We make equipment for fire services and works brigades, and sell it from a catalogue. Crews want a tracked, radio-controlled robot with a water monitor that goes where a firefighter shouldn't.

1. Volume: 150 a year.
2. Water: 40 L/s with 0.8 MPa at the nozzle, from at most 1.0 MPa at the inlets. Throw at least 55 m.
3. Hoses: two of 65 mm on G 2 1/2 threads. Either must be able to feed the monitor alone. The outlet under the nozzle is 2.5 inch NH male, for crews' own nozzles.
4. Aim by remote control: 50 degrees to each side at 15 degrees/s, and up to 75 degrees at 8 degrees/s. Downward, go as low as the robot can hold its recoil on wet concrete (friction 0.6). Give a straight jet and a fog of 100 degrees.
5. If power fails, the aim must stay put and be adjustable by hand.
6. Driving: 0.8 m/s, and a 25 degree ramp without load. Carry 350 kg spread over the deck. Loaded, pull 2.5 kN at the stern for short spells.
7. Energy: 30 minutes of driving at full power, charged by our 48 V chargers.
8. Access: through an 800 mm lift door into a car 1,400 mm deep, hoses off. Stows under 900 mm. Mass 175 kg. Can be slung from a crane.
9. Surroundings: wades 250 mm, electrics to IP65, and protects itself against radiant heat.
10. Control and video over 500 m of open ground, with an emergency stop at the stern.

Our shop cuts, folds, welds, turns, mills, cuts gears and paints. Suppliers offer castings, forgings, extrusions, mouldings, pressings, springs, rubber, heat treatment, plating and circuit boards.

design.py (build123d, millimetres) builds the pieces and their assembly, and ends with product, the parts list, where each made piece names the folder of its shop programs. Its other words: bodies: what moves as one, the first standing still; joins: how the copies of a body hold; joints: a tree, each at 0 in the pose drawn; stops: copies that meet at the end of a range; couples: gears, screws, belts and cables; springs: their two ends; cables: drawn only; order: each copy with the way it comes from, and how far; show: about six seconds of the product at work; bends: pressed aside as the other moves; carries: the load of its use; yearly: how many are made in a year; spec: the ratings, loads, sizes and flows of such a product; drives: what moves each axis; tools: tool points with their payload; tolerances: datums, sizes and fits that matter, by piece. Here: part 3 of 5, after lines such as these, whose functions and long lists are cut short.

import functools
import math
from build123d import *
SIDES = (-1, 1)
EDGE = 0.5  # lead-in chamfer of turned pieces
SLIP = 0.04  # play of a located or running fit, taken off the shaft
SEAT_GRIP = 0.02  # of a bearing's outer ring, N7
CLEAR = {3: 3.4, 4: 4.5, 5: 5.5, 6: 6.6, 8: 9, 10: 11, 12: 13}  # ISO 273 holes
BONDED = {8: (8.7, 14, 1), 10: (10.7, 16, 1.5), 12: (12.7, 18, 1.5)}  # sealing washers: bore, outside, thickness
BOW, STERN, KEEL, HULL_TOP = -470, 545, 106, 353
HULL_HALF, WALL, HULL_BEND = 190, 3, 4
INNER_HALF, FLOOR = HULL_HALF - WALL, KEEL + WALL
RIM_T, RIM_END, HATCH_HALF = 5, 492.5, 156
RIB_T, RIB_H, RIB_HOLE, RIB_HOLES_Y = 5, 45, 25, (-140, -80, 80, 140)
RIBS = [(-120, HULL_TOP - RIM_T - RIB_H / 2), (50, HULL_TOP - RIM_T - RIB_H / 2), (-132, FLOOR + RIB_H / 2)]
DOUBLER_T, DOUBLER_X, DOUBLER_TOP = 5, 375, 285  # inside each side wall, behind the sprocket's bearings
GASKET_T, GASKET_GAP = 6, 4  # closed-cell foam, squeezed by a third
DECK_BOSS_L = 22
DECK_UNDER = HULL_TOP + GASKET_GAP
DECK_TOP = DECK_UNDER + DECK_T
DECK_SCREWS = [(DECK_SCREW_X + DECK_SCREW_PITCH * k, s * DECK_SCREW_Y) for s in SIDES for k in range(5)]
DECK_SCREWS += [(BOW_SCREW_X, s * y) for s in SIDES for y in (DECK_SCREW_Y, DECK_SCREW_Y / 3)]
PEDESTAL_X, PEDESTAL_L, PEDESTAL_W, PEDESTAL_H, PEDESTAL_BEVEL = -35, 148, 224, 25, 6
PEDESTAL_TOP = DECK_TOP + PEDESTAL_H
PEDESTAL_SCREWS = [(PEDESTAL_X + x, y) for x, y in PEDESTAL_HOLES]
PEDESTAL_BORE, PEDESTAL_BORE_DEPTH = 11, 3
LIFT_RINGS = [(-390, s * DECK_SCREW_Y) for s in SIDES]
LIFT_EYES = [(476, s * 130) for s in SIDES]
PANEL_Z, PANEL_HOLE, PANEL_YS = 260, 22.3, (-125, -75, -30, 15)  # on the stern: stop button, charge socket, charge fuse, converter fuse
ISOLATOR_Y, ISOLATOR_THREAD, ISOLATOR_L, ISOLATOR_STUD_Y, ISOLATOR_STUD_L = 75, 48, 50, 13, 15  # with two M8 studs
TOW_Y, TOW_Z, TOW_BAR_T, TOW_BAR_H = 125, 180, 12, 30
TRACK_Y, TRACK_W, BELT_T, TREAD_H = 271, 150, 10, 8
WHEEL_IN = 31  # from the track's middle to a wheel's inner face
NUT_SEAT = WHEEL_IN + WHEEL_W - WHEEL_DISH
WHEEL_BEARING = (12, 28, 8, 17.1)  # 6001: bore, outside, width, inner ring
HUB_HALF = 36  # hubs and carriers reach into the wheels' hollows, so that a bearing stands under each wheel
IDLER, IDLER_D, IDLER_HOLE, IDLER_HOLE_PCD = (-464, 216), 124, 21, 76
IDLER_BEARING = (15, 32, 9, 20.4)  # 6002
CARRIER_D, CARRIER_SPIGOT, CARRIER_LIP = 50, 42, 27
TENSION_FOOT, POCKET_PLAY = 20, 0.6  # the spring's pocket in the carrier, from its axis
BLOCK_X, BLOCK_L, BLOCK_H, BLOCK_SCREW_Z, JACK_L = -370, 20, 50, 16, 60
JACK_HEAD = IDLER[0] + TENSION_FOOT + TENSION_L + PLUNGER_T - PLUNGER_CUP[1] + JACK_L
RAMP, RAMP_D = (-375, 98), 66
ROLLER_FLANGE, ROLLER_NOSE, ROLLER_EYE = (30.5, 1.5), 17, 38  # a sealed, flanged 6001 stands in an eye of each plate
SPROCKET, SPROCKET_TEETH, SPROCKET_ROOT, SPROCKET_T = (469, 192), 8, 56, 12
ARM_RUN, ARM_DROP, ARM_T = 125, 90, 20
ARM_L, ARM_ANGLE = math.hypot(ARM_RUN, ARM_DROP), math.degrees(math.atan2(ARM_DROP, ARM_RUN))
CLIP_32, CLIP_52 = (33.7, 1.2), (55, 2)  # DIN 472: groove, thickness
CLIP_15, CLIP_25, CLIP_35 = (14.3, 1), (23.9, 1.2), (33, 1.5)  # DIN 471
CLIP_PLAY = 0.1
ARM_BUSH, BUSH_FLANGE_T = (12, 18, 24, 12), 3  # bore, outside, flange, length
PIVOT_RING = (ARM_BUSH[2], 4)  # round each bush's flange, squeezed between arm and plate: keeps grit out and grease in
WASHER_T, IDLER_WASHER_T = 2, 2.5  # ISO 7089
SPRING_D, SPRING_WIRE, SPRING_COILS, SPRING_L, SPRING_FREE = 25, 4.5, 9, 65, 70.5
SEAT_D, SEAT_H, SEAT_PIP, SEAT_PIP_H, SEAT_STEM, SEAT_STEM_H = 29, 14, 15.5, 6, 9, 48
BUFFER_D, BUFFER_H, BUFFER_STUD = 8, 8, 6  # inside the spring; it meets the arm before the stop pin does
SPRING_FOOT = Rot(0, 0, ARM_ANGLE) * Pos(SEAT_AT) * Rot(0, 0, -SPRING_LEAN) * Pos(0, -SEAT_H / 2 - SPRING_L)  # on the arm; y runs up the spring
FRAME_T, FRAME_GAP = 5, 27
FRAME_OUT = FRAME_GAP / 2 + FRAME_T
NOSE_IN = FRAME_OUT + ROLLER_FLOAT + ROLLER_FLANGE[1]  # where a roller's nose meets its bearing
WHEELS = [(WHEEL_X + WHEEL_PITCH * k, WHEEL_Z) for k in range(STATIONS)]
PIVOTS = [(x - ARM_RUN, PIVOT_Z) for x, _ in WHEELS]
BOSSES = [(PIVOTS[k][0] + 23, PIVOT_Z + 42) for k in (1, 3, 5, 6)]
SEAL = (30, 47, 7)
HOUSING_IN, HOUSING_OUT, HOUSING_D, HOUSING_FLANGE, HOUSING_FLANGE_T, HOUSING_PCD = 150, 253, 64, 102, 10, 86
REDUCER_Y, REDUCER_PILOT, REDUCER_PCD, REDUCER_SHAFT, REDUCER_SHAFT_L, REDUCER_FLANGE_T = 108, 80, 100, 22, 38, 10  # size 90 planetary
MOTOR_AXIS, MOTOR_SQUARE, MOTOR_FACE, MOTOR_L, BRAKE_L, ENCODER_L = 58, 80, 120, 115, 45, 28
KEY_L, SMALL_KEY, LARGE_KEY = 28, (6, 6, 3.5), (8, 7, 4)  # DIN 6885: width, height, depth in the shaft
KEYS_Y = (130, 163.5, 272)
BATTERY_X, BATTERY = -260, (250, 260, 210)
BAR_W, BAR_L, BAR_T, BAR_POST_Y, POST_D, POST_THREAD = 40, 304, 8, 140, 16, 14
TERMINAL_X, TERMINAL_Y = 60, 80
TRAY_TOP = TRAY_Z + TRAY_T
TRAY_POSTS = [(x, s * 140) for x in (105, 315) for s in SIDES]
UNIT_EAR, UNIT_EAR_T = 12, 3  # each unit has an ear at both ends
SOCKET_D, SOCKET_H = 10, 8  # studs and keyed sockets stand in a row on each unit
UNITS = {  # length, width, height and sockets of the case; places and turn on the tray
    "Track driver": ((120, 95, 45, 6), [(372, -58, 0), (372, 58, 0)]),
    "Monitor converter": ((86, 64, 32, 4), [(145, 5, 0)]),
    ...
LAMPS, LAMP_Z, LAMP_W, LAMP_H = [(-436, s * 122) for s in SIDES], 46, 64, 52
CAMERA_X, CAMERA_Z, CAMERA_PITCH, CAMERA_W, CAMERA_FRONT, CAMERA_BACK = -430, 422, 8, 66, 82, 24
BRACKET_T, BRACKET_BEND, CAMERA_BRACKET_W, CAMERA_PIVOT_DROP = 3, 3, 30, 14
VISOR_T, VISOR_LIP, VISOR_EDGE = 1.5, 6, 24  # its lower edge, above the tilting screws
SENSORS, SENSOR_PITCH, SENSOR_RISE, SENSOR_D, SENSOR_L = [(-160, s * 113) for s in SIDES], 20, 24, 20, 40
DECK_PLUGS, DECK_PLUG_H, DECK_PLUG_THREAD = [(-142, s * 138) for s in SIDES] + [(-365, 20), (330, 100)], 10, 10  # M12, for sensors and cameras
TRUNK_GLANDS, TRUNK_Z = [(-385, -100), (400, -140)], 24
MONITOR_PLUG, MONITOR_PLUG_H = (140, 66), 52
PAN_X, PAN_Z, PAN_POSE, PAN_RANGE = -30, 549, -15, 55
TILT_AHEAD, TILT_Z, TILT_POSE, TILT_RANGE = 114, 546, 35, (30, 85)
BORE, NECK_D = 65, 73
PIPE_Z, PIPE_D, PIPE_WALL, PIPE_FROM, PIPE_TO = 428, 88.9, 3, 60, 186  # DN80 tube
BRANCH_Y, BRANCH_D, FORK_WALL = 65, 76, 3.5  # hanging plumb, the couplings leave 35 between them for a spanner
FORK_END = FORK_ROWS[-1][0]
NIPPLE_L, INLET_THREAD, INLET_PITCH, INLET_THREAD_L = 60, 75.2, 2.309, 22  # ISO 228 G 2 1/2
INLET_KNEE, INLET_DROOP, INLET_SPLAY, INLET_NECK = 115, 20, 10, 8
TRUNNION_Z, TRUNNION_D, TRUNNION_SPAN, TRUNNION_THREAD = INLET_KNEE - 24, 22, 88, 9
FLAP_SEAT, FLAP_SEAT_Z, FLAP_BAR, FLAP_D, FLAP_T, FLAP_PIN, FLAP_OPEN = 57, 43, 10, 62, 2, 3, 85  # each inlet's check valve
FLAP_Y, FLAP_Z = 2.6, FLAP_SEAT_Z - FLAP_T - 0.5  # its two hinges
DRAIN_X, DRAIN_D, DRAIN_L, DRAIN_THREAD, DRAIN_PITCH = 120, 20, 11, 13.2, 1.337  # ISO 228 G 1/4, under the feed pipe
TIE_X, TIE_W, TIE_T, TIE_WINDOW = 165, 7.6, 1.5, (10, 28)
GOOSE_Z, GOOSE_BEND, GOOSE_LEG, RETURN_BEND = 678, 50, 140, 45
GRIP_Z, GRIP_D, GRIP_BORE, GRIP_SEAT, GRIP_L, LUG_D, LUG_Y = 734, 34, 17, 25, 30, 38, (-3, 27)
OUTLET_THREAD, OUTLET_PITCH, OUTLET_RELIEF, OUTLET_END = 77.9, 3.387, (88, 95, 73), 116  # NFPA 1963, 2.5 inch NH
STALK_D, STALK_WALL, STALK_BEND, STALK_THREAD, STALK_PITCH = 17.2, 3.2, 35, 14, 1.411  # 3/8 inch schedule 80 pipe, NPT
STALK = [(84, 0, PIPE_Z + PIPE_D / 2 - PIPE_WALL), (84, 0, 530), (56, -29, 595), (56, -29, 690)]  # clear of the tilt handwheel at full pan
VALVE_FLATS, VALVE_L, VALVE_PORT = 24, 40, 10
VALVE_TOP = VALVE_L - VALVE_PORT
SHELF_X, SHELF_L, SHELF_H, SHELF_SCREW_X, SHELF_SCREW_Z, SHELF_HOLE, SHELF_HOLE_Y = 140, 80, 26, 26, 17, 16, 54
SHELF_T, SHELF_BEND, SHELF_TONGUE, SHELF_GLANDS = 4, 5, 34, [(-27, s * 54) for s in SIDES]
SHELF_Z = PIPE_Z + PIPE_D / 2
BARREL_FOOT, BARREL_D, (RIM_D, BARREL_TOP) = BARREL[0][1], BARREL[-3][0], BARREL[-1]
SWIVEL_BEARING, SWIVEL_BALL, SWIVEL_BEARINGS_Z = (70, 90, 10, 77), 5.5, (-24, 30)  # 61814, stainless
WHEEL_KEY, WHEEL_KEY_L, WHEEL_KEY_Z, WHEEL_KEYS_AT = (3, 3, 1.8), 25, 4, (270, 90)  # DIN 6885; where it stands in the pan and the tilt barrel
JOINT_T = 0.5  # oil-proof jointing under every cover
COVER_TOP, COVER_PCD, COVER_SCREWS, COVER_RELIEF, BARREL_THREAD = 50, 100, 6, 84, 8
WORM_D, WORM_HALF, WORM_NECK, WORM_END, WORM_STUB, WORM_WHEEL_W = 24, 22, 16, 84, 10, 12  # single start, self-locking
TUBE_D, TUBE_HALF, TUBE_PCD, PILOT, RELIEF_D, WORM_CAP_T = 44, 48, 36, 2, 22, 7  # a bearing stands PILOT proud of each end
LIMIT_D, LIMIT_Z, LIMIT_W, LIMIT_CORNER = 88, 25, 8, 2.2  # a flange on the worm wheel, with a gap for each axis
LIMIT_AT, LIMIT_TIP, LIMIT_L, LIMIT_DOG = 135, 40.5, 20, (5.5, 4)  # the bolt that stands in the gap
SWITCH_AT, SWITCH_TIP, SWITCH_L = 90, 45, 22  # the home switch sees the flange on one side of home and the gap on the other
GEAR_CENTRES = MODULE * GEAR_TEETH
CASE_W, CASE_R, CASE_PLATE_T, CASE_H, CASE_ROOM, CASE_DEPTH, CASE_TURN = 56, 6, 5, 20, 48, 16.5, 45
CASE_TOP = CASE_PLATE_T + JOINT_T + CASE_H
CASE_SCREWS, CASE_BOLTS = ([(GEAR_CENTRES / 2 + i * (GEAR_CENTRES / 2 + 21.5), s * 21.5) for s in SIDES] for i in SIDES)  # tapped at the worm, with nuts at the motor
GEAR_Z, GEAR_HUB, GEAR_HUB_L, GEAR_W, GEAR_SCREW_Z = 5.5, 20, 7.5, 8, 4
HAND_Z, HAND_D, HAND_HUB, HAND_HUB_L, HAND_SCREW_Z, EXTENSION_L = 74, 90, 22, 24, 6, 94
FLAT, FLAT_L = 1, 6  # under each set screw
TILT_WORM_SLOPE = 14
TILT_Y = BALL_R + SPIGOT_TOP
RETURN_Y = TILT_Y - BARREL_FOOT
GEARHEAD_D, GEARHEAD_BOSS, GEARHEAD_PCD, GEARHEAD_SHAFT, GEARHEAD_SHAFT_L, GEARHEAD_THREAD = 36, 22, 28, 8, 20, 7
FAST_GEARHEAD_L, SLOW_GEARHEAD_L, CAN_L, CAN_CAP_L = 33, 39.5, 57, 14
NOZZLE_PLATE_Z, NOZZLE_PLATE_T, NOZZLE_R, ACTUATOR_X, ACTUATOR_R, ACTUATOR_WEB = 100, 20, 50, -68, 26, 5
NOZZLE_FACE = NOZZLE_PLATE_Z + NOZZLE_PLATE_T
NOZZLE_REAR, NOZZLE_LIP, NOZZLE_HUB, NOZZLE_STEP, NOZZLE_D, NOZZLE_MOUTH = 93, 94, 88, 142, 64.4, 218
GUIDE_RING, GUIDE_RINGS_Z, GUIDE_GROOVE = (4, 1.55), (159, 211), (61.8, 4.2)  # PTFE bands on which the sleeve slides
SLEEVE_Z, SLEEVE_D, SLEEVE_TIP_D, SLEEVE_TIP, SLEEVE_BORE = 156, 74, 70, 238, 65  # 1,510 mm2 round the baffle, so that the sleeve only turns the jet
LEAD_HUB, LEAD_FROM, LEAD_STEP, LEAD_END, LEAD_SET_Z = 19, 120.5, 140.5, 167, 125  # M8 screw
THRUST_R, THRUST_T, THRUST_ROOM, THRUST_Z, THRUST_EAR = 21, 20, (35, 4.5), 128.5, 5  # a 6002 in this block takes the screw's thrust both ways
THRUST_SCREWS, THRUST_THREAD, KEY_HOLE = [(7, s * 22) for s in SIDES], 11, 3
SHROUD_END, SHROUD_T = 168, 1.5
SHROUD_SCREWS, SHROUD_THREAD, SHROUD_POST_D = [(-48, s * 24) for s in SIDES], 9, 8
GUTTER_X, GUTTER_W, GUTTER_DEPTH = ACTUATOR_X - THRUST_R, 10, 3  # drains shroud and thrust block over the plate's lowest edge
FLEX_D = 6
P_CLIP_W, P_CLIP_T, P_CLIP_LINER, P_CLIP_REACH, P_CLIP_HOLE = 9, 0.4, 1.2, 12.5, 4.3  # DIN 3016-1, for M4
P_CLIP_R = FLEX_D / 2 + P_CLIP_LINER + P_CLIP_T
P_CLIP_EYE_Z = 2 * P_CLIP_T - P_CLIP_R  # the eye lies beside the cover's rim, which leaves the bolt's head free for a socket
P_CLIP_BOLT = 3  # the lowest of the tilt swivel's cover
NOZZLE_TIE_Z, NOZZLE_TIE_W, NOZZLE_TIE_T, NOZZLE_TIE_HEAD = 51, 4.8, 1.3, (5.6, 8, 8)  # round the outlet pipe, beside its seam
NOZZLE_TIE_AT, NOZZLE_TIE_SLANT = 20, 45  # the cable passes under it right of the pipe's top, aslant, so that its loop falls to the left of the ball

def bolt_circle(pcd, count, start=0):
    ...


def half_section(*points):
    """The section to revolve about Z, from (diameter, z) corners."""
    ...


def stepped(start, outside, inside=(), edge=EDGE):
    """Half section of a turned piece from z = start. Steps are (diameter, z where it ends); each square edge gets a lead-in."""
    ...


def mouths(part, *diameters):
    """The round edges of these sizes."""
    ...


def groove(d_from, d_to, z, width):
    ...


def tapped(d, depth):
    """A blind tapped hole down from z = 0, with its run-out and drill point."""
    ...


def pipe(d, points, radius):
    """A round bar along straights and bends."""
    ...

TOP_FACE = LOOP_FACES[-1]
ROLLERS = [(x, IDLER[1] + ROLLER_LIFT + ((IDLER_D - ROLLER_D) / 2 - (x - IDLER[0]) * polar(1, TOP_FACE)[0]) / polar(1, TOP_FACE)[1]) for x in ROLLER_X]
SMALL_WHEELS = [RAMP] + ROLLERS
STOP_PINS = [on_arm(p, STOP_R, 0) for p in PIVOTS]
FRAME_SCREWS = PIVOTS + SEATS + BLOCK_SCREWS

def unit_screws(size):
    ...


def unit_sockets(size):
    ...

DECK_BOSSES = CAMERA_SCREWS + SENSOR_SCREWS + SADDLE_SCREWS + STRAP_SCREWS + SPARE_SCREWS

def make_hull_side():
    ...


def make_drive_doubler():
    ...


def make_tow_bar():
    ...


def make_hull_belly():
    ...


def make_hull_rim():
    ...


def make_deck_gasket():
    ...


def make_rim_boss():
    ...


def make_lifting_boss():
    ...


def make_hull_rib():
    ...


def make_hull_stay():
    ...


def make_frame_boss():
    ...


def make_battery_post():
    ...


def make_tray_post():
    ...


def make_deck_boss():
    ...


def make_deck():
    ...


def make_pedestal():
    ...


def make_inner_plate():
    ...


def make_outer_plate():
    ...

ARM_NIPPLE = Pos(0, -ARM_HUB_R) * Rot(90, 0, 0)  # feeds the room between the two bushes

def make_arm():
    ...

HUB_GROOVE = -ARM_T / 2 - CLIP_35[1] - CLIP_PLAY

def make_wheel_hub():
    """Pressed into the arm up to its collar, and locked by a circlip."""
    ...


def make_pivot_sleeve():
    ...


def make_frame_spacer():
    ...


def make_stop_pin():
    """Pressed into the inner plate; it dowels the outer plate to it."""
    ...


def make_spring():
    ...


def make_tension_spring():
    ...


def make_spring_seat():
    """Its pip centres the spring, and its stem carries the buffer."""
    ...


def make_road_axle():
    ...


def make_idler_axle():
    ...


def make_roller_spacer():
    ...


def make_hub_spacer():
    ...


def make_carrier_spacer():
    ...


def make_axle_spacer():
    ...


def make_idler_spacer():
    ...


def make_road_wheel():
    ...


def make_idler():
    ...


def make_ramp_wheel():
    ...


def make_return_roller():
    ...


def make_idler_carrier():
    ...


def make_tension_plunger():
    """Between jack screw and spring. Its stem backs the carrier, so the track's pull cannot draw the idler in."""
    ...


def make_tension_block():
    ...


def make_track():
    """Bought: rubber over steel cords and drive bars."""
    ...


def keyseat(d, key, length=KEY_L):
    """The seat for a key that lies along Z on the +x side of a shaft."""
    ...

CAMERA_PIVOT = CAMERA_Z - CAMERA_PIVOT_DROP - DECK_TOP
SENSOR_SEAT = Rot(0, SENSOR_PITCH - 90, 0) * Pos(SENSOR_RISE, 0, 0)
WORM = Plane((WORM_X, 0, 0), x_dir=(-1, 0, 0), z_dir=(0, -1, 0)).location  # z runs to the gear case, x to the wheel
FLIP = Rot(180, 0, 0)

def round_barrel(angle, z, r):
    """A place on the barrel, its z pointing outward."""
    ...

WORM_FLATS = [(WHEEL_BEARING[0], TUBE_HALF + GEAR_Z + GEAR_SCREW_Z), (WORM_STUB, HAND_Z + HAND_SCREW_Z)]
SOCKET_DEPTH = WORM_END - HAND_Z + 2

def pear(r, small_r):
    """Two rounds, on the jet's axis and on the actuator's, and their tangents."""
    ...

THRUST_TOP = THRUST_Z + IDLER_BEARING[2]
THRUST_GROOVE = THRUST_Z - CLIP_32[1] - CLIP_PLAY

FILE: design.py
def make_thrust_block():
    """Stands on the nozzle plate, over the motor's screws."""
    seat = IDLER_BEARING[1] - SEAT_GRIP
    with BuildPart() as block:
        with BuildSketch() as outline:
            Circle(THRUST_R)
            with Locations(*THRUST_SCREWS):
                Circle(THRUST_EAR)
            fillet(outline.vertices().filter_by(lambda v: abs(math.hypot(v.X, v.Y) - THRUST_R) < 0.01 and abs(v.Y) > 1), 4)
        extrude(amount=THRUST_T)
        Hole(CARRIER_LIP / 2)
        for d, z, height in ((THRUST_ROOM[0], NOZZLE_FACE, THRUST_ROOM[1]), (seat, NOZZLE_FACE, THRUST_TOP - NOZZLE_FACE), (CLIP_32[0], THRUST_GROOVE, CLIP_32[1] + CLIP_PLAY)):
            with Locations((0, 0, z - NOZZLE_FACE)):
                Cylinder(d / 2, height, align=(Align.CENTER, Align.CENTER, Align.MIN), mode=Mode.SUBTRACT)
        chamfer(mouths(block.part, seat).group_by(Axis.Z)[0], EDGE)
        with Locations(*THRUST_SCREWS):
            Hole(CLEAR[4] / 2)
        with Locations(Pos(-THRUST_R, 0, LEAD_SET_Z - NOZZLE_FACE) * Rot(0, 90, 0)):
            Cylinder(KEY_HOLE / 2, THRUST_R, mode=Mode.SUBTRACT)  # for the set screw's key
    return block.part


def make_nozzle_plate():
    with BuildPart() as plate:
        extrude(pear(NOZZLE_R, ACTUATOR_R), amount=NOZZLE_PLATE_T)
        Hole(NOZZLE_HUB / 2)
        chamfer(mouths(plate.part, NOZZLE_HUB).group_by(Axis.Z)[0], EDGE)
        with Locations(Pos(ACTUATOR_X, 0, 0) * FLIP):
            CounterBoreHole(GEARHEAD_BOSS / 2, GEARHEAD_D / 2 + 0.5, NOZZLE_PLATE_T - ACTUATOR_WEB)
            with PolarLocations(GEARHEAD_PCD / 2, 4, 45):
                Hole(CLEAR[3] / 2)
        with Locations(*[(x, y, NOZZLE_PLATE_T) for x, y in SHROUD_SCREWS]):
            add(tapped(4, SHROUD_THREAD), mode=Mode.SUBTRACT)
        with Locations(*[(ACTUATOR_X + x, y, NOZZLE_PLATE_T) for x, y in THRUST_SCREWS]):
            add(tapped(4, THRUST_THREAD), mode=Mode.SUBTRACT)
        with Locations(Plane.XZ), Locations((0, NOZZLE_PLATE_T / 2)):
            Hole(6 / 2)
        with BuildSketch(Plane.XY.offset(NOZZLE_PLATE_T)):
            SlotCenterPoint((ACTUATOR_X - ACTUATOR_R, 0), (GUTTER_X, 0), GUTTER_W)
        extrude(amount=-GUTTER_DEPTH, mode=Mode.SUBTRACT)
    return plate.part


def make_shroud_post():
    """Carries the shroud's front, and guides the yoke."""
    with BuildPart() as tube:
        revolve(groove(SHROUD_POST_D - 2 * SHROUD_T, SHROUD_POST_D, 0, SHROUD_END - NOZZLE_FACE), Axis.Z)
    return tube.part


def make_shroud_band():
    lean = 180 - math.degrees(math.acos((NOZZLE_R - ACTUATOR_R) / -ACTUATOR_X))
    with BuildPart() as band:
        with BuildSketch():
            add(pear(NOZZLE_R, ACTUATOR_R))
            add(pear(NOZZLE_R - SHROUD_T, ACTUATOR_R - SHROUD_T), mode=Mode.SUBTRACT)
            with Locations(Rot(0, 0, lean) * Pos(NOZZLE_R, -ACTUATOR_X / 2.2)):
                Rectangle(4 * SHROUD_T, 0.3, mode=Mode.SUBTRACT)  # the welded seam, on the right side
        extrude(amount=SHROUD_END - NOZZLE_FACE)
    return band.part


def make_shroud_front():
    with BuildPart() as front:
        extrude(pear(NOZZLE_R, ACTUATOR_R), amount=SHROUD_T)
        Hole(SLEEVE_D / 2 + 0.5)
        with Locations(*SHROUD_SCREWS):
            Hole(CLEAR[4] / 2)
    return front.part


def make_nozzle_gasket():
    with BuildPart() as gasket:
        revolve(groove(BORE, OUTLET_THREAD - 1, 0, 3), Axis.Z)
    return gasket.part


# ---------------------------------------------------------------- Standard parts
UP = (Align.CENTER, Align.CENTER, Align.MIN)
DOWN = (Align.CENTER, Align.CENTER, Align.MAX)
ACROSS_FLATS = {4: 7, 5: 8, 6: 10, 8: 13, 10: 16, 12: 18}


def turned(*points):
    with BuildPart() as piece:
        revolve(half_section(*points), Axis.Z)
    return piece.part


def ring(bore, d, height, z=0):
    return turned((bore, z), (d, z), (d, z + height), (bore, z + height))


def socket_screw(d, length, head, socket):
    with BuildPart() as screw:
        revolve(half_section((0, -length), (d, -length), (d, 0), *head, (0, head[-1][1])), Axis.Z)
        with BuildSketch(Plane.XY.offset(head[-1][1])):
            RegularPolygon(socket / 2, 6, major_radius=False)
        extrude(amount=-head[-1][1] / 2, mode=Mode.SUBTRACT)
    return screw.part


def cap_screw(d, length):
    head, socket = {3: (5.5, 2.5), 4: (7, 3), 6: (10, 5), 8: (13, 6)}[d]
    return socket_screw(d, length, [(head, 0), (head, d)], socket)


def button_screw(d, length):
    head, high = {4: 7.6, 5: 9.5, 6: 10.5, 8: 14, 10: 17.5}[d], 0.55 * d
    return socket_screw(d, length, [(head, 0), (head, 0.2 * high), (0.8 * d + 0.5, high)], 0.6 * d)


def hexagon(flats, height, bore=0, shank=(0, 0)):
    with BuildPart() as piece:
        with BuildSketch():
            RegularPolygon(flats / 2, 6, major_radius=False)
        extrude(amount=height)
        if bore:
            Hole(bore / 2)
        if shank[0]:
            Cylinder(shank[0] / 2, shank[1], align=DOWN)
    return piece.part


def hex_bolt(d, length):
    return hexagon(ACROSS_FLATS[d], {4: 2.8, 5: 3.5, 6: 4, 10: 6.4}[d], shank=(d, length))


def hex_nut(d, height):
    return hexagon(ACROSS_FLATS[d], height, d)


def lock_nut(d):
    body, height = {8: (6.8, 9.2), 10: (8.4, 11.4), 12: (10.8, 14.4)}[d]
    with BuildPart() as nut:
        add(hexagon(ACROSS_FLATS[d], body))
        with Locations((0, 0, body)):
            Cone(0.47 * ACROSS_FLATS[d], 0.4 * ACROSS_FLATS[d], height - body, align=UP)
        Hole(d / 2)
    return nut.part


def set_screw(d, length):
    return turned((0, -length), (0.6 * d, -length), (d, 0.2 * d - length), (d, 0), (d / 2, 0), (d / 2, -d / 2), (0, -d / 2))


def make_limit_bolt():
    dog, length = LIMIT_DOG
    return turned((0, 0), (dog, 0), (dog, length), (8, length + 1), (8, LIMIT_L), (4, LIMIT_L), (4, LIMIT_L - 4), (0, LIMIT_L - 4))


def make_grease_nipple():
    with BuildPart() as nipple:
        add(hexagon(7, 3, shank=(6, 5.5)))
        revolve(half_section((0, 3), (6, 3), (4.9, 4.4), (4.9, 5.8), (6.5, 6.8), (6.5, 7.9), (3.2, 10.5), (0, 10.5)), Axis.Z)
    return nipple.part


def make_guide_ring():
    width, t = GUIDE_RING
    with BuildPart() as band:
        add(ring(GUIDE_GROOVE[0], GUIDE_GROOVE[0] + 2 * t, width))
        Box(GUIDE_GROOVE[0], 2, width, align=(Align.MIN, Align.CENTER, Align.MIN), mode=Mode.SUBTRACT)
    return band.part


def make_pipe_tie():
    with BuildPart() as tie:
        add(ring(PIPE_D, PIPE_D + 2 * TIE_T, TIE_W, -TIE_W / 2))
        with Locations((0, PIPE_D / 2)):
            Box(10, 7, TIE_W + 4, align=(Align.CENTER, Align.MIN, Align.CENTER))
    return tie.part


def make_nozzle_tie():
    """Drawn tight round the outlet pipe and the pattern motor's cable, which lies on +x."""
    r = OUTLET_THREAD / 2
    crown = r + FLEX_D
    lift_off = math.degrees(math.atan2(FLEX_D, crown) + math.acos(r / math.hypot(FLEX_D, crown)))
    with BuildPart() as tie:
        with BuildSketch():
            with BuildLine():
                lap = ThreePointArc(polar(r, lift_off), (-r, 0), polar(r, -lift_off))
                Polyline(lap @ 1, (crown, -FLEX_D), (crown, FLEX_D), lap @ 0)
            bundle = make_face()
            offset(amount=NOZZLE_TIE_T)
            add(bundle, mode=Mode.SUBTRACT)
        extrude(amount=NOZZLE_TIE_W / 2, both=True)
        with PolarLocations(r + NOZZLE_TIE_T / 2, 1, 130):
            Box(*NOZZLE_TIE_HEAD, align=(Align.MIN, Align.CENTER, Align.CENTER))
    return tie.part


def make_cable_clip():
    """A P-clip's band, closed: both legs lie on z = 0, round the bolt at the origin."""
    with BuildPart() as band:
        with BuildSketch(Plane.XZ):
            with Locations((P_CLIP_REACH, 0)):
                Rectangle(P_CLIP_REACH + P_CLIP_W / 2, 2 * P_CLIP_T, align=(Align.MAX, Align.MIN))
            with Locations((P_CLIP_REACH, P_CLIP_EYE_Z)):
                Circle(P_CLIP_R)
                Circle(P_CLIP_R - P_CLIP_T, mode=Mode.SUBTRACT)
        extrude(amount=P_CLIP_W / 2, both=True)
        fillet(band.edges().filter_by(Axis.Z).group_by(Axis.X)[0], 0.4 * P_CLIP_W)
        Hole(P_CLIP_HOLE / 2)
    return band.part


def inner_ring(size):
    return ring(size[0], size[3], size[2])


def outer_ring(size):
    """With the balls and seals, which lie under the rings' faces."""
    _, od, width, inner = size
    land = od - (inner - size[0])
    return turned((inner + 0.2, 0.3), (land, 0.3), (land, 0), (od, 0), (od, width), (land, width), (land, width - 0.3), (inner + 0.2, width - 0.3))


def flanged_ring(size):
    _, od, width, _ = size
    with BuildPart() as piece:
        add(outer_ring(size))
        add(ring(od, *ROLLER_FLANGE, width - ROLLER_FLANGE[1]))
    return piece.part


def swivel_ring(outer):
    """A ring of the 61814. The balls are drawn with the outer one, and run in the inner one's groove."""
    bore, od, width, _ = SWIVEL_BEARING
    with BuildPart() as half:
        add(outer_ring(SWIVEL_BEARING) if outer else inner_ring(SWIVEL_BEARING))
        with Locations((0, 0, width / 2)):
            Torus((bore + od) / 4, SWIVEL_BALL / 2 + (0 if outer else 0.03), mode=Mode.ADD if outer else Mode.SUBTRACT)
    return half.part


def bush(size):
    bore, d, flange, length = size
    with BuildPart() as piece:
        revolve(stepped(BUSH_FLANGE_T - length, [(d, 0), (flange, BUSH_FLANGE_T)], [(bore, BUSH_FLANGE_T)], 0.3), Axis.Z)
    return piece.part


def circlip(clip, width):
    """A positive width lies outside its groove's floor, on a shaft; a negative one inside, in a bore."""
    with BuildPart() as piece:
        add(ring(*sorted((clip[0], clip[0] + 2 * width)), clip[1]))
        Box(clip[0], 0.15 * clip[0], clip[1], align=(Align.MIN, Align.CENTER, Align.MIN), mode=Mode.SUBTRACT)
    return piece.part


def o_ring(size):
    with BuildPart() as piece:
        Torus((size[0] + size[1]) / 2, size[1] / 2)
    return piece.part


def parallel_key(key, length=KEY_L):
    with BuildPart() as piece:
        with BuildSketch():
            SlotOverall(length, key[0])
        extrude(amount=key[1])
        chamfer(piece.edges().filter_by(Plane.XY), 0.3)
    return piece.part


def make_buffer():
    return turned((0, -BUFFER_STUD), (3, -BUFFER_STUD), (3, 0), (BUFFER_D, 0), (BUFFER_D, BUFFER_H - 2), (BUFFER_D - 3, BUFFER_H), (0, BUFFER_H))


def make_shaft_seal():
    d, od, w = SEAL
    return turned((d, 0), (od, 0), (od, w), (od - 3, w), (od - 3, 2), (d + 5, 2), (d + 5, w - 1), (d, w - 1))


def make_eye_bolt():
    with BuildPart() as eye:
        revolve(half_section((0, -17), (10, -17), (10, 0), (25, 0), (25, 4), (18, 8), (0, 8)), Axis.Z)
        with Locations((0, 0, 23)):
            Torus(17.5, 4.8, rotation=(90, 0, 0))
    return eye.part


def make_lifting_ring():
    with BuildPart() as piece:
        revolve(half_section((0, -14), (10, -14), (10, 0), (26, 0), (26, 10), (20, 13), (0, 13)), Axis.Z)
        with Locations((0, 22, 6)):
            Torus(21, 4.5)
    return piece.part


def make_deck_plug():
    with BuildPart() as plug:
        add(hexagon(15, 3, shank=(12, DECK_PLUG_THREAD)))
        revolve(half_section((0, 3), (13, 3), (13, DECK_PLUG_H - 3), (8, DECK_PLUG_H), (0, DECK_PLUG_H)), Axis.Z)
    return plug.part


def open_grommet(hole, t):
    """Lines a hole in a plate that lies between z = 0 and t."""
    return turned((hole - 4, -2), (hole, -2), (hole + 3, 0), (hole, 0), (hole, t), (hole + 5, t), (hole + 3, t + 2), (hole - 4, t + 2))


def make_elbow_gland():
    with BuildPart() as gland:
        add(hexagon(24, 6, shank=(20, 12)))
        add(pipe(19, [(0, 0, 5), (0, 0, TRUNK_Z), (22, 0, TRUNK_Z)], 12))
        with Locations(Pos(20, 0, TRUNK_Z) * Rot(0, 90, 0)):
            add(hexagon(22, 16))
    return gland.part


def make_monitor_plug():
    with BuildPart() as plug:
        add(hexagon(30, 5, shank=(25, 12)))
        revolve(half_section((0, 5), (27, 5), (27, 9), (30, 9), (30, 24), (26, 26), (26, 42), (18, MONITOR_PLUG_H), (0, MONITOR_PLUG_H)), Axis.Z)
    return plug.part


def make_shelf_gland():
    with BuildPart() as gland:
        add(hexagon(15, 3.5, shank=(12, 8)))
        revolve(half_section((0, 3.5), (12, 3.5), (12, 5.5), (16.7, 5.5), (16.7, 16), (12, 22), (0, 22)), Axis.Z)
        Hole(6.5 / 2)
    return gland.part


# ---------------------------------------------------------------- Bought units: track drives
MOTOR = Pos(0, 0, -MOTOR_AXIS) * Rot(0, -90, 0)  # z runs forward along the motor


def make_track_reducer():
    with BuildPart() as reducer:
        with BuildSketch():
            RectangleRounded(90, 90, 6)
            with PolarLocations(REDUCER_PCD / 2, 4, 45):
                Circle(CLEAR[6] / 2, mode=Mode.SUBTRACT)
        extrude(amount=-REDUCER_FLANGE_T)
        Cylinder(REDUCER_PILOT / 2 - SLIP / 2, 4, align=UP)
        Cylinder(44, MOTOR_AXIS + 42, align=DOWN)
        with Locations(MOTOR):
            Cylinder(30, MOTOR_FACE - 22, align=UP)
        with Locations(MOTOR * Pos(0, 0, MOTOR_FACE)):
            Box(MOTOR_SQUARE, MOTOR_SQUARE, 22, align=DOWN)
        Cylinder(25.1 / 2, 60, mode=Mode.SUBTRACT)
    return reducer.part


def make_reducer_shaft():
    with BuildPart() as shaft:
        revolve(stepped(-29.9, [(25, 5), (REDUCER_SHAFT - SLIP / 2, REDUCER_SHAFT_L)]), Axis.Z)
        with Locations((0, 0, KEYS_Y[0] - REDUCER_Y)):
            add(keyseat(REDUCER_SHAFT, SMALL_KEY), mode=Mode.SUBTRACT)
    return shaft.part


def make_track_motor():
    with BuildPart() as motor:
        with BuildSketch() as frame:
            Rectangle(MOTOR_SQUARE, MOTOR_SQUARE)
            chamfer(frame.vertices(), 12)
        extrude(amount=MOTOR_L)
        Box(MOTOR_SQUARE, MOTOR_SQUARE, 10, align=UP)
        with Locations((MOTOR_SQUARE / 2, 0, MOTOR_L - 20)):
            Box(24, 28, 30)  # power socket
    return motor.part


def with_socket(body, r, z):
    with BuildPart() as unit:
        add(body)
        with Locations(Pos(r + SOCKET_H, 0, z) * Rot(0, 90, 0)):
            Cylinder(SOCKET_D / 2, 2 * SOCKET_H, align=DOWN)
    return unit.part


def make_track_brake():
    return with_socket(turned((0, 0), (80, 0), (80, 14), (76, 14), (76, 18), (80, 18), (80, BRAKE_L), (0, BRAKE_L)), 40, 30)


def make_track_encoder():
    return with_socket(turned((0, 0), (64, 0), (64, ENCODER_L - 3), (58, ENCODER_L), (0, ENCODER_L)), 32, 12)


# ---------------------------------------------------------------- Bought units: electrics
def make_battery():
    with BuildPart() as battery:
        with BuildSketch():
            RectangleRounded(BATTERY[0], BATTERY[1], 8)
        extrude(amount=BATTERY[2])
        with Locations(*[(TERMINAL_X, s * TERMINAL_Y, BATTERY[2]) for s in SIDES]):
            Cylinder(10, 14, align=UP)
    return battery.part


def cased_unit(size, fins=0):
    with BuildPart() as case:
        Box(*size[:3], align=UP)
        Box(size[0] + 2 * UNIT_EAR, min(size[1], 40) - 6, UNIT_EAR_T, align=UP)
        with Locations(*unit_screws(size)):
            Hole(CLEAR[4] / 2)
        if fins:
            with Locations((0, 0, size[2])), GridLocations(0, size[1] / (fins + 1), 1, fins):
                Box(size[0], 4, 14, mode=Mode.SUBTRACT)
        with Locations(*unit_sockets(size)):
            Cylinder(SOCKET_D / 2, 2 * SOCKET_H, align=DOWN)
    return case.part


def panel_body(collar, high, back, deep):
    return turned((0, -deep), (back, -deep), (back, -WALL - 8), (22, -WALL - 8), (22, 0), (collar, 0), (collar, high), (0, high))


def make_stop_head():
    return turned((0, 11), (20, 11), (20, 20), (40, 21), (40, 32), (30, 38), (0, 39))


def make_isolator():
    with BuildPart() as switch:
        revolve(half_section((0, -ISOLATOR_L), (ISOLATOR_THREAD - 2, -ISOLATOR_L), (ISOLATOR_THREAD - 2, -WALL - 10), (ISOLATOR_THREAD, -WALL - 10), (ISOLATOR_THREAD, 0),
                             (ISOLATOR_THREAD + 10, 0), (ISOLATOR_THREAD + 10, 8), (0, 8)), Axis.Z)
        Box(10, 44, 28, align=UP)
        with Locations(*[(0, s * ISOLATOR_STUD_Y, -ISOLATOR_L) for s in SIDES]):
            Cylinder(8 / 2, ISOLATOR_STUD_L, align=DOWN)
    return switch.part


def make_lamp():
    with BuildPart() as lamp:
        revolve(half_section((0, -14), (8, -14), (8, 0), (22, 0), (22, 6), (16, 8), (16, LAMP_Z - 20), (0, LAMP_Z - 20)), Axis.Z)
        with BuildSketch(Plane.YZ.offset(-34)):
            with Locations((0, LAMP_Z)):
                RectangleRounded(LAMP_W, LAMP_H, 8)
        extrude(amount=22)
        with Locations(Pos(-6, 0, LAMP_Z) * Rot(90, 0, 0)):
            Cylinder(LAMP_H / 2 - 5, LAMP_W - 8)
            with Locations(*[(0, 0, 9 * k) for k in range(-3, 4)]):
                Cylinder(LAMP_H / 2 - 1, 3)  # cooling fins
        with BuildSketch(Plane.YZ.offset(-34)):
            with Locations((0, LAMP_Z)):
                RectangleRounded(LAMP_W - 14, LAMP_H - 14, 4)
        extrude(amount=4, mode=Mode.SUBTRACT)
        with BuildSketch(Plane.YZ.offset(-34)):
            with Locations((0, LAMP_Z)), GridLocations(LAMP_W - 10, LAMP_H - 10, 2, 2):
                Circle(2.5)  # the bezel's screws
                RegularPolygon(1.25, 6, major_radius=False, mode=Mode.SUBTRACT)
        extrude(amount=-1.5)
    return lamp.part


def make_lamp_lens():
    with BuildPart() as lens:
        with BuildSketch(Plane.YZ.offset(-33)):
            with Locations((0, LAMP_Z)):
                RectangleRounded(LAMP_W - 14, LAMP_H - 14, 4)
        extrude(amount=3)
    return lens.part


def make_front_camera():
    """About its tilting screws."""
    with BuildPart() as camera:
        with BuildSketch(Plane.YZ.offset(CAMERA_BACK)) as case:
            with Locations((0, CAMERA_PIVOT_DROP)):
                Rectangle(CAMERA_W, CAMERA_W - 2)
            fillet(case.vertices().group_by(Axis.Y)[-1], 22)
            fillet(case.vertices().group_by(Axis.Y)[0], 12)
        extrude(amount=-CAMERA_BACK - CAMERA_FRONT)
        with BuildSketch(Plane.YZ.offset(CAMERA_BACK)):  # the sun visor
            offset(case.sketch_local, VISOR_T)
            offset(case.sketch_local, -VISOR_T / 3, mode=Mode.SUBTRACT)
            with Locations((0, VISOR_EDGE)):
                Rectangle(2 * CAMERA_W, CAMERA_W, align=(Align.CENTER, Align.MIN), mode=Mode.INTERSECT)
        extrude(amount=-CAMERA_BACK - CAMERA_FRONT - VISOR_LIP)
        with Locations(Pos(-CAMERA_FRONT, 0, CAMERA_PIVOT_DROP) * Rot(0, 90, 0)):
            Cylinder(28, 16, mode=Mode.SUBTRACT)
        with Locations(*[Pos(0, s * CAMERA_W / 2, 0) * Rot(90, 0, 0) for s in SIDES]):
            Cylinder(5 / 2, 20, mode=Mode.SUBTRACT)
    return camera.part


def make_camera_window():
    return turned((0, 0), (56, 0), (56, 6), (26, 6), (22, 3), (0, 3))


def make_rear_camera():
    with BuildPart() as camera:
        revolve(half_section((0, -10), (8, -10), (8, 0), (28, 0), (28, 18), (0, 18)), Axis.Z)
        with Locations((0, 0, 46)):
            Box(50, 58, 56)
        fillet(camera.edges().filter_by(GeomType.LINE).filter_by(lambda e: e.length > 40), 9)
        with Locations(Pos(25, 0, 46) * Rot(0, 90, 0)):
            Cylinder(18, 16)
    return camera.part


def make_heat_sensor():
    return turned((0, -BRACKET_T - 7), (8, -BRACKET_T - 7), (8, 0), (SENSOR_D, 0), (SENSOR_D, SENSOR_L), (13, SENSOR_L), (13, SENSOR_L - 3), (0, SENSOR_L - 3))


def aerial(stud, d, length):
    return turned((0, -12), (stud, -12), (stud, 0), (stud + 8, 0), (stud + 8, 6), (d + 3, 9), (d + 3, length / 6 + 6), (d, length / 6 + 10), (d, length - 2), (d - 3, length), (0, length))


# ---------------------------------------------------------------- Bought units: monitor
def gearhead(length):
    with BuildPart() as head:
        Cylinder(GEARHEAD_D / 2, length, align=DOWN)
        Cylinder(GEARHEAD_BOSS / 2 - SLIP / 2, 2.5, align=UP)
        with PolarLocations(GEARHEAD_PCD / 2, 4, 45):
            Cylinder(3 / 2, 2 * GEARHEAD_THREAD, mode=Mode.SUBTRACT)
        Cylinder(GEARHEAD_SHAFT / 2 + 0.05, 2 * GEARHEAD_THREAD + 0.2, mode=Mode.SUBTRACT)
    return head.part


def make_motor_can():
    return turned((0, -CAN_L), (35.8, -CAN_L), (35.8, 0), (0, 0))


def make_encoder_cap():
    return turned((0, -CAN_CAP_L), (33, -CAN_CAP_L), (36, 2 - CAN_CAP_L), (36, 0), (0, 0))


def make_motor_shaft():
    with BuildPart() as shaft:
        revolve(stepped(-GEARHEAD_THREAD, [(GEARHEAD_SHAFT - SLIP / 2, GEARHEAD_SHAFT_L)]), Axis.Z)
        with Locations((GEARHEAD_SHAFT / 2, 0, GEARHEAD_SHAFT_L)):
            Box(2 * FLAT, GEARHEAD_SHAFT, 15, align=DOWN, mode=Mode.SUBTRACT)
    return shaft.part

def make_handwheel():
    rim_z = HAND_HUB_L - 4
    with BuildPart() as wheel:
        Cylinder(HAND_HUB / 2, HAND_HUB_L, align=UP)
        with Locations((0, 0, rim_z)):
            Torus(HAND_D / 2 - 6, 6)
            with PolarLocations(HAND_D / 4 - 1, 3, 60):
                Box(HAND_D / 2 - 10, 9, 5)
        Cylinder(WORM_STUB / 2, SOCKET_DEPTH, align=UP, mode=Mode.SUBTRACT)
        with Locations(Pos(HAND_HUB / 2, 0, HAND_SCREW_Z) * Rot(0, 90, 0)):
            Cylinder(4 / 2, HAND_HUB, mode=Mode.SUBTRACT)
    return wheel.part


def make_home_switch():
    with BuildPart() as switch:
        Cylinder(8 / 2, SWITCH_L, align=UP)
        with Locations((0, 0, BARREL_D / 2 - SWITCH_TIP)):
            add(hexagon(13, 4))
    return switch.part


def make_spray_valve():
    with BuildPart() as valve:
        with Locations((0, 0, -VALVE_PORT)):
            add(hexagon(VALVE_FLATS, VALVE_L, STALK_D - 2 * STALK_WALL))
        Cylinder(STALK_D / 2, VALVE_PORT, align=DOWN, mode=Mode.SUBTRACT)
        with Locations((0, 0, VALVE_TOP)):
            Cylinder(STALK_D / 2, VALVE_PORT, align=DOWN, mode=Mode.SUBTRACT)
        with Locations(Plane.XZ.offset(VALVE_FLATS / 2)), Locations((0, 6)):
            Cylinder(5, 24, align=UP)  # the plunger's tube
    return valve.part


def make_valve_coil():
    with BuildPart() as coil:
        with BuildSketch(Plane.XZ.offset(VALVE_FLATS / 2)):
            with Locations((6, 6)):
                RectangleRounded(40, 22, 4)
            with Locations((0, 6)):
                Circle(5, mode=Mode.SUBTRACT)
        extrude(amount=24)
    return coil.part


def make_spray_head():
    path = [(0, 0, VALVE_TOP), (0, 0, VALVE_TOP + 9), (27, 0, 68), (27, 0, 86)]
    with BuildPart() as head:
        add(pipe(20, path, 16))
        add(pipe(10, path, 16), mode=Mode.SUBTRACT)
        add(ring(10, STALK_D, VALVE_PORT - 1, VALVE_TOP - VALVE_PORT + 1))
        with Locations(path[-1]):
            add(turned((10, 0), (22, 0), (22, 12), (14, 16), (4, 16), (4, 12), (10, 10)))
    return head.part


def make_inlet_collar():
    return turned((INLET_THREAD, 0), (86, 0), (89, 2), (89, 18), (86, 20), (82, 20), (82, 16), (INLET_THREAD, 16))


def make_inlet_union():
    """Holds the seat and the hinge pins of the check valve."""
    seat, back = INLET_THREAD_L + 2.5, 55 - INLET_NECK
    with BuildPart() as union:
        revolve(half_section((INLET_THREAD + 1, 16), (82, 16), (82, 21), (85, 23), (85, 50), (80, 55), (BRANCH_D, 55), (BRANCH_D, back), (FLAP_SEAT, back),
                             (FLAP_SEAT, FLAP_SEAT_Z), (BORE, FLAP_SEAT_Z), (BORE, seat), (INLET_THREAD + 1, seat)), Axis.Z)
        with Locations((0, 0, FLAP_SEAT_Z)):
            Box(BORE, FLAP_BAR, back - FLAP_SEAT_Z, align=UP)
        with Locations(*[Pos(0, s * FLAP_Y, FLAP_Z) * Rot(0, 90, 0) for s in SIDES]):
            Cylinder(FLAP_PIN / 2 + 0.05, BORE + 8.4, mode=Mode.SUBTRACT)
    return union.part


def make_inlet_flap():
    """About its hinge, as it lies when shut."""
    with BuildPart() as flap:
        with BuildSketch(Plane.XY.offset(FLAP_SEAT_Z - FLAP_Z)):
            with Locations((0, -FLAP_Y)):
                Circle(FLAP_D / 2)
            Rectangle(FLAP_D, FLAP_D, align=(Align.CENTER, Align.MIN), mode=Mode.INTERSECT)
        extrude(amount=-FLAP_T)
        Cylinder(FLAP_Y - 0.3, BORE - 1.5, rotation=(0, 90, 0))
        Cylinder(FLAP_PIN / 2, BORE + 8, rotation=(0, 90, 0))
    return flap.part


def make_drain_valve():
    return hexagon(17, 8, shank=(DRAIN_THREAD, 9))


def make_inlet_gasket():
    return ring(BORE, INLET_THREAD, 3, INLET_THREAD_L - 0.5)


KNEE = Pos(0, 0, INLET_KNEE) * Rot(0, INLET_DROOP, 0)
TRUNNION = Pos(0, 0, TRUNNION_Z) * Rot(90, 0, 0)


def make_inlet_elbow():
    path = [(0, 0, 55 - INLET_NECK), (0, 0, INLET_KNEE), tuple((KNEE * Pos(0, 0, 45 + INLET_NECK)).position)]
    with BuildPart() as elbow:
        add(pipe(BRANCH_D, path, 80))
        with Locations((0, 0, TRUNNION_Z)):
            Sphere(43, arc_size1=-35, arc_size2=35)
        with Locations(TRUNNION):
            Cylinder(TRUNNION_D / 2, TRUNNION_SPAN)
            with Locations(*both_ways(TRUNNION_SPAN / 2)):
                Hole(6 / 2, TRUNNION_THREAD)
        add(pipe(BORE, path, 80), mode=Mode.SUBTRACT)
    return elbow.part


def make_hose_coupling():
    return turned((BORE, 45 + INLET_NECK), (BRANCH_D, 45 + INLET_NECK), (BRANCH_D, 45), (80, 45), (84, 50), (84, 68), (95, 72), (95, 86), (88, 88), (88, 96), (95, 98), (95, 108), (INLET_THREAD, 108), (INLET_THREAD, 92), (BORE, 92))


def make_hose_end():
    return turned((BORE - 3, 92), (INLET_THREAD, 92), (INLET_THREAD, 108), (98, 108), (98, 115), (82, 120), (74, 128), (70, 270), (67, 275), (BORE - 3, 275))


# ---------------------------------------------------------------- Places
def across(point, y=0):
    """The side view's frame at a point (x, z): its z runs to the left."""
    return Plane((point[0], y, point[1]), x_dir=(1, 0, 0), z_dir=(0, -1, 0)).location


def outward(side, point, y):
    return Plane((point[0], side * y, point[1]), x_dir=(1, 0, 0), z_dir=(0, side, 0)).location


def in_tracks(points):
    return [across(p, s * TRACK_Y) for s in SIDES for p in points]


def from_outside(points, y):
    return [outward(s, p, y) for s in SIDES for p in points]


def moved(places, *steps):
    """Each place, taken on by each step; a number is a rise along z."""
    return [place * (step if isinstance(step, Location) else Pos(0, 0, step)) for place in places for step in steps]


def both_ways(z):
    return Pos(0, 0, z), FLIP * Pos(0, 0, z)


def spots(points, z):
    return [Pos(x, y, z) for x, y in points]


def under(points, z):
    return [Pos(x, y, z) * FLIP for x, y in points]


def radial(r, z):
    return Pos(r, 0, z) * Rot(0, 90, 0)


def copies(piece, places):
    return [place * piece for place in places]


def on_stern(y, z=PANEL_Z):
    return Pos(STERN, y, z) * Rot(0, 90, 0)


ARMS = moved(in_tracks(PIVOTS), Rot(0, 0, -ARM_ANGLE))
SPRINGS = moved(ARMS, SPRING_FOOT * Rot(-90, 0, 0))
AXLES = in_tracks(WHEELS)
ROLLER_AXLES = in_tracks(SMALL_WHEELS)
IDLERS = in_tracks([IDLER])
DRIVES = from_outside([SPROCKET], 0)
SHAFTS = [place * Rot(0, 0, 30 - s * TOP_FACE) for s, place in zip(SIDES, DRIVES)]
HOUSING_SCREWS = moved(DRIVES, *spots(bolt_circle(HOUSING_PCD, 6), HULL_HALF + HOUSING_FLANGE_T))
JACKS = moved(in_tracks([(BLOCK_X, IDLER[1])]), Rot(0, 90, 0))
TENSIONERS = moved(IDLERS, radial(TENSION_FOOT, 0))
PANEL, ISOLATOR = [on_stern(y) for y in PANEL_YS], on_stern(ISOLATOR_Y)
TOWS = [on_stern(s * TOW_Y, TOW_Z) for s in SIDES]
CAMERA = Pos(CAMERA_X, 0, DECK_TOP + CAMERA_PIVOT) * Rot(0, CAMERA_PITCH, 0)
SENSOR_SEATS = moved(spots(SENSORS, DECK_TOP), SENSOR_SEAT)
TRUNK = [place * Rot(0, 0, turn) for place, turn in zip(spots(TRUNK_GLANDS, DECK_TOP), (8, 185))]
INLETS = [Pos(FORK_END + NIPPLE_L, s * BRANCH_Y, PIPE_Z) * Rot(0, 90, 0) * Rot(0, 0, s * INLET_SPLAY) for s in SIDES]
FLAPS = moved(INLETS, *[Rot(0, 0, turn) * Pos(0, FLAP_Y, FLAP_Z) * Rot(-FLAP_OPEN, 0, 0) for turn in (0, 180)])
VALVE = Pos(STALK[-1])
SHELF = Pos(SHELF_X, 0, SHELF_Z)
JUNCTION_BOX = SHELF * Pos(0, 0, SHELF_T) * Rot(0, 0, 90)
PAN = Pos(PAN_X, 0, 0) * Rot(0, 0, PAN_POSE)
SWIVELS = [Pos(PAN_X, 0, PAN_Z), PAN * across((-TILT_AHEAD, TILT_Z), TILT_Y) * Rot(0, 0, 90 + TILT_WORM_SLOPE)]
ELBOW = PAN * across((-TILT_AHEAD, TILT_Z)) * Rot(0, 0, 180 - TILT_POSE)
WORM_WHEELS = [place * Rot(0, 0, turn) for place, turn in zip(SWIVELS, WHEEL_KEYS_AT)]
WHEEL_KEYS = moved(WORM_WHEELS, radial(SWIVEL_BEARING[0] / 2 - WHEEL_KEY[2], WHEEL_KEY_Z))
LIMITS = moved(SWIVELS, round_barrel(LIMIT_AT, LIMIT_Z, LIMIT_TIP))
SWITCHES = moved(SWIVELS, round_barrel(SWITCH_AT, LIMIT_Z, SWITCH_TIP))
WORMS = moved(SWIVELS, WORM)
CASES = [place * Pos(0, 0, TUBE_HALF) * Rot(0, 0, 180 + s * CASE_TURN) for s, place in zip(SIDES, WORMS)]
NOZZLE = PAN * Pos(-TILT_AHEAD, 0, TILT_Z) * Rot(0, TILT_POSE - 90, 0)
MOUNTS = moved(CASES, Pos(GEAR_CENTRES, 0)) + [NOZZLE * Pos(ACTUATOR_X, 0, NOZZLE_FACE - ACTUATOR_WEB) * Rot(0, 0, 180)]
MOTORS = moved(MOUNTS[:2], -JOINT_T) + MOUNTS[2:]
ACTUATOR = NOZZLE * Pos(ACTUATOR_X, 0)
LEAD = ACTUATOR * Rot(0, 0, 180)
CASE_HEADS = moved(CASES[:1], *spots(CASE_BOLTS, CASE_TOP)) + moved(CASES[1:], *under(CASE_BOLTS, 0))  # the heads lie where a straight driver reaches them
CANS = [place * Pos(0, 0, -length) for place, length in zip(MOTORS, (FAST_GEARHEAD_L, SLOW_GEARHEAD_L, FAST_GEARHEAD_L))]
HANDS = [WORMS[0] * Pos(0, 0, HAND_Z), WORMS[1] * Pos(0, 0, HAND_Z + EXTENSION_L)]
GRIP_SEAT_AT = PAN * across((0, GRIP_Z), LUG_Y[0])
RETURN = PAN * across((0, GOOSE_Z), RETURN_Y) * Rot(0, 0, math.degrees(math.atan2(TILT_Z - GOOSE_Z, -TILT_AHEAD))) * Rot(-90, 0, 0)
P_CLIP = SWIVELS[1] * Rot(0, 0, P_CLIP_BOLT * 360 / COVER_SCREWS) * Pos(COVER_PCD / 2, 0, COVER_TOP)
COVER_BOLTS = moved(SWIVELS, *spots(bolt_circle(COVER_PCD, COVER_SCREWS), COVER_TOP))
COVER_BOLTS[COVER_SCREWS + P_CLIP_BOLT] = P_CLIP * Pos(0, 0, 2 * P_CLIP_T)
NOZZLE_TIE = NOZZLE * Pos(0, 0, NOZZLE_TIE_Z) * Rot(0, 0, NOZZLE_TIE_AT)
IN_CLIP = P_CLIP * Pos(P_CLIP_REACH, 0, P_CLIP_EYE_Z) * Rot(90, 0, 0)  # in both grips z runs along the cable, toward its motor
IN_TIE = NOZZLE_TIE * Pos((OUTLET_THREAD + FLEX_D) / 2, 0) * Rot(-NOZZLE_TIE_SLANT, 0, 0)
SET_L = 6
SET_SCREWS = [*moved(MOUNTS[:2], radial(GEARHEAD_SHAFT / 2 - FLAT + SET_L, GEAR_Z + GEAR_SCREW_Z)),  # motor gears
              *moved(WORMS, radial(WHEEL_BEARING[0] / 2 - FLAT + SET_L, WORM_FLATS[0][1])),  # worm gears
              *moved(HANDS + [WORMS[1] * Pos(0, 0, HAND_Z)], radial(WORM_STUB / 2 - FLAT + SET_L, HAND_SCREW_Z)),  # handwheels
              LEAD * radial(GEARHEAD_SHAFT / 2 - FLAT + SET_L, LEAD_SET_Z)]  # lead screw


def on_tray(name):
    return [Pos(x, y, TRAY_TOP) * Rot(0, 0, turn) for x, y, turn in UNITS[name][1]]


if __name__ == "__main__":
    assembly = Compound(children=[
        make_hull_belly(),  # Hull belly-1
        *copies(make_hull_side(), [across((0, 0), s * (HULL_HALF - WALL / 2)) for s in SIDES]),  # Hull side
        *copies(make_drive_doubler(), [across((0, 0), s * (INNER_HALF - DOUBLER_T / 2)) for s in SIDES]),  # Drive doubler
        on_stern(0, TOW_Z) * Pos(0, 0, -WALL - TOW_BAR_T / 2) * make_tow_bar(),  # Tow bar-1
        Pos(0, 0, HULL_TOP - RIM_T) * make_hull_rim(),  # Hull rim-1
        *copies(make_rim_boss(), spots(DECK_SCREWS + PEDESTAL_SCREWS, HULL_TOP)),  # Rim boss
        *copies(make_lifting_boss(), spots(LIFT_RINGS + LIFT_EYES, HULL_TOP)),  # Lifting boss
        *copies(make_hull_rib(), [Plane.YZ.shift_origin((0, 0, z)).offset(x).location for x, z in RIBS]),  # Hull rib
        *copies(make_hull_stay(), [Plane((x, s * INNER_HALF, FLOOR), x_dir=(0, -s, 0), z_dir=(-s, 0, 0)).location for s in SIDES for x, _ in BOSSES]),  # Hull stay
        *copies(open_grommet(RIB_HOLE, RIB_T), [Pos(x - RIB_T / 2, y, z) * Rot(0, 90, 0) for x, z in RIBS[:2] for y in RIB_HOLES_Y]),  # Rib grommet
        *copies(make_frame_boss(), from_outside(BOSSES, HULL_HALF)),  # Frame boss
        *copies(make_battery_post(), [Pos(BATTERY_X, s * BAR_POST_Y, FLOOR) for s in SIDES]),  # Battery post
        *copies(make_tray_post(), spots(TRAY_POSTS, FLOOR)),  # Tray post
        Pos(0, 0, HULL_TOP - (GASKET_T - GASKET_GAP) / 2) * make_deck_gasket(),  # Deck gasket-1
        Pos(0, 0, DECK_UNDER) * make_deck(),  # Deck-1
        *copies(make_deck_boss(), spots(DECK_BOSSES, DECK_UNDER - DECK_BOSS_L)),  # Deck boss
        *copies(button_screw(6, 12), spots(DECK_SCREWS, DECK_TOP)),  # Deck screw
        Pos(PEDESTAL_X, 0, DECK_TOP) * make_pedestal(),  # Pedestal-1
        *copies(cap_screw(6, 35), spots(PEDESTAL_SCREWS, PEDESTAL_TOP - PEDESTAL_BORE_DEPTH)),  # Pedestal screw
        *copies(make_lifting_ring(), [Pos(x, y, DECK_TOP) * Rot(0, 0, 90 + 90 * s) for s, (x, y) in zip(SIDES, LIFT_RINGS)]),  # Lifting ring
        *copies(make_eye_bolt(), spots(LIFT_EYES, DECK_TOP) + moved(TOWS, BONDED[10][2])),  # Eye bolt
        *copies(ring(*BONDED[10]), TOWS),  # Eye seal

        *copies(make_track(), in_tracks([(0, 0)])),  # Track
        *copies(make_inner_plate(), [across((0, 0), s * (TRACK_Y - FRAME_OUT + FRAME_T / 2)) for s in SIDES]),  # Inner plate
        *copies(make_outer_plate(), [across((0, 0), s * (TRACK_Y + FRAME_OUT - FRAME_T / 2)) for s in SIDES]),  # Outer plate
        *copies(button_screw(8, 45), from_outside(FRAME_SCREWS, TRACK_Y + FRAME_OUT)),  # Frame screw
        *copies(hex_nut(8, 6.8), moved(from_outside(FRAME_SCREWS, TRACK_Y - FRAME_OUT), FLIP)),  # Frame nut
        *copies(make_frame_spacer(), moved(in_tracks(BOSSES), -FRAME_GAP / 2)),  # Frame spacer
        *copies(button_screw(10, 50), from_outside(BOSSES, TRACK_Y + FRAME_OUT)),  # Mounting screw
        *copies(make_arm(), ARMS),  # Arm
        *copies(bush(ARM_BUSH), moved(ARMS, *both_ways(ARM_T / 2))),  # Arm bush
        *copies(make_pivot_sleeve(), moved(ARMS, -FRAME_GAP / 2)),  # Pivot sleeve
        *copies(o_ring(PIVOT_RING), moved(ARMS, *both_ways((ARM_T + FRAME_GAP) / 4))),  # Pivot ring
        *copies(make_grease_nipple(), moved(ARMS, ARM_NIPPLE)),  # Pivot nipple
        *copies(make_stop_pin(), from_outside(STOP_PINS, TRACK_Y)),  # Stop pin
        *copies(make_spring(), SPRINGS),  # Spring
        *copies(make_spring_seat(), moved(SPRINGS, SPRING_L + SEAT_H / 2)),  # Spring seat
        *copies(make_buffer(), moved(SPRINGS, Pos(0, 0, SPRING_L - SEAT_STEM_H) * FLIP)),  # Buffer
        *copies(make_wheel_hub(), AXLES),  # Wheel hub
        *copies(outer_ring(WHEEL_BEARING), moved(AXLES, *both_ways(HUB_HALF - WHEEL_BEARING[2]))),  # Wheel bearing outer
        *copies(inner_ring(WHEEL_BEARING), moved(AXLES, *both_ways(HUB_HALF - WHEEL_BEARING[2]))),  # Wheel bearing inner
        *copies(circlip(CLIP_35, 3.9), moved(AXLES, HUB_GROOVE + CLIP_PLAY)),  # Wheel circlip
        *copies(make_road_axle(), AXLES + ROLLER_AXLES),  # Road axle
        *copies(make_hub_spacer(), moved(AXLES, WHEEL_BEARING[2] - HUB_HALF)),  # Hub spacer
        *copies(make_axle_spacer(), moved(AXLES, *both_ways(HUB_HALF))),  # Axle spacer
        *copies(make_road_wheel(), moved(AXLES, *both_ways(WHEEL_IN))),  # Road wheel
        *copies(ring(10.5, 20, WASHER_T), moved(AXLES, *both_ways(NUT_SEAT))),  # Wheel washer
        *copies(lock_nut(10), moved(AXLES, *both_ways(NUT_SEAT + WASHER_T))),  # Wheel nut
        *copies(flanged_ring(WHEEL_BEARING), moved(ROLLER_AXLES, *both_ways(NOSE_IN - WHEEL_BEARING[2]))),  # Roller bearing outer
        *copies(inner_ring(WHEEL_BEARING), moved(ROLLER_AXLES, *both_ways(NOSE_IN - WHEEL_BEARING[2]))),  # Roller bearing inner
        *copies(make_roller_spacer(), moved(ROLLER_AXLES, WHEEL_BEARING[2] - NOSE_IN)),  # Roller spacer
        *copies(make_ramp_wheel(), moved(in_tracks([RAMP]), *both_ways(WHEEL_IN))),  # Ramp wheel
        *copies(make_return_roller(), moved(in_tracks(ROLLERS), *both_ways(WHEEL_IN))),  # Return roller
        *copies(ring(10.5, 20, WASHER_T), moved(ROLLER_AXLES, *both_ways(NUT_SEAT))),  # Roller washer
        *copies(lock_nut(10), moved(ROLLER_AXLES, *both_ways(NUT_SEAT + WASHER_T))),  # Roller nut
        *copies(make_idler_carrier(), IDLERS),  # Idler carrier
        *copies(outer_ring(IDLER_BEARING), moved(IDLERS, *both_ways(HUB_HALF - IDLER_BEARING[2]))),  # Idler bearing outer
        *copies(inner_ring(IDLER_BEARING), moved(IDLERS, *both_ways(HUB_HALF - IDLER_BEARING[2]))),  # Idler bearing inner
        *copies(make_idler_axle(), IDLERS),  # Idler axle
        *copies(make_carrier_spacer(), moved(IDLERS, IDLER_BEARING[2] - HUB_HALF)),  # Carrier spacer
        *copies(make_idler_spacer(), moved(IDLERS, *both_ways(HUB_HALF))),  # Idler spacer
        *copies(make_idler(), moved(IDLERS, *both_ways(WHEEL_IN))),  # Idler
        *copies(ring(13, 24, IDLER_WASHER_T), moved(IDLERS, *both_ways(NUT_SEAT))),  # Idler washer
        *copies(lock_nut(12), moved(IDLERS, *both_ways(NUT_SEAT + IDLER_WASHER_T))),  # Idler nut
        *copies(make_tension_block(), in_tracks([(BLOCK_X, IDLER[1])])),  # Tension block
        *copies(make_tension_spring(), TENSIONERS),  # Tension spring
        *copies(make_tension_plunger(), TENSIONERS),  # Tension plunger
        *copies(hex_bolt(10, JACK_L), moved(JACKS, JACK_HEAD - BLOCK_X)),  # Jack screw
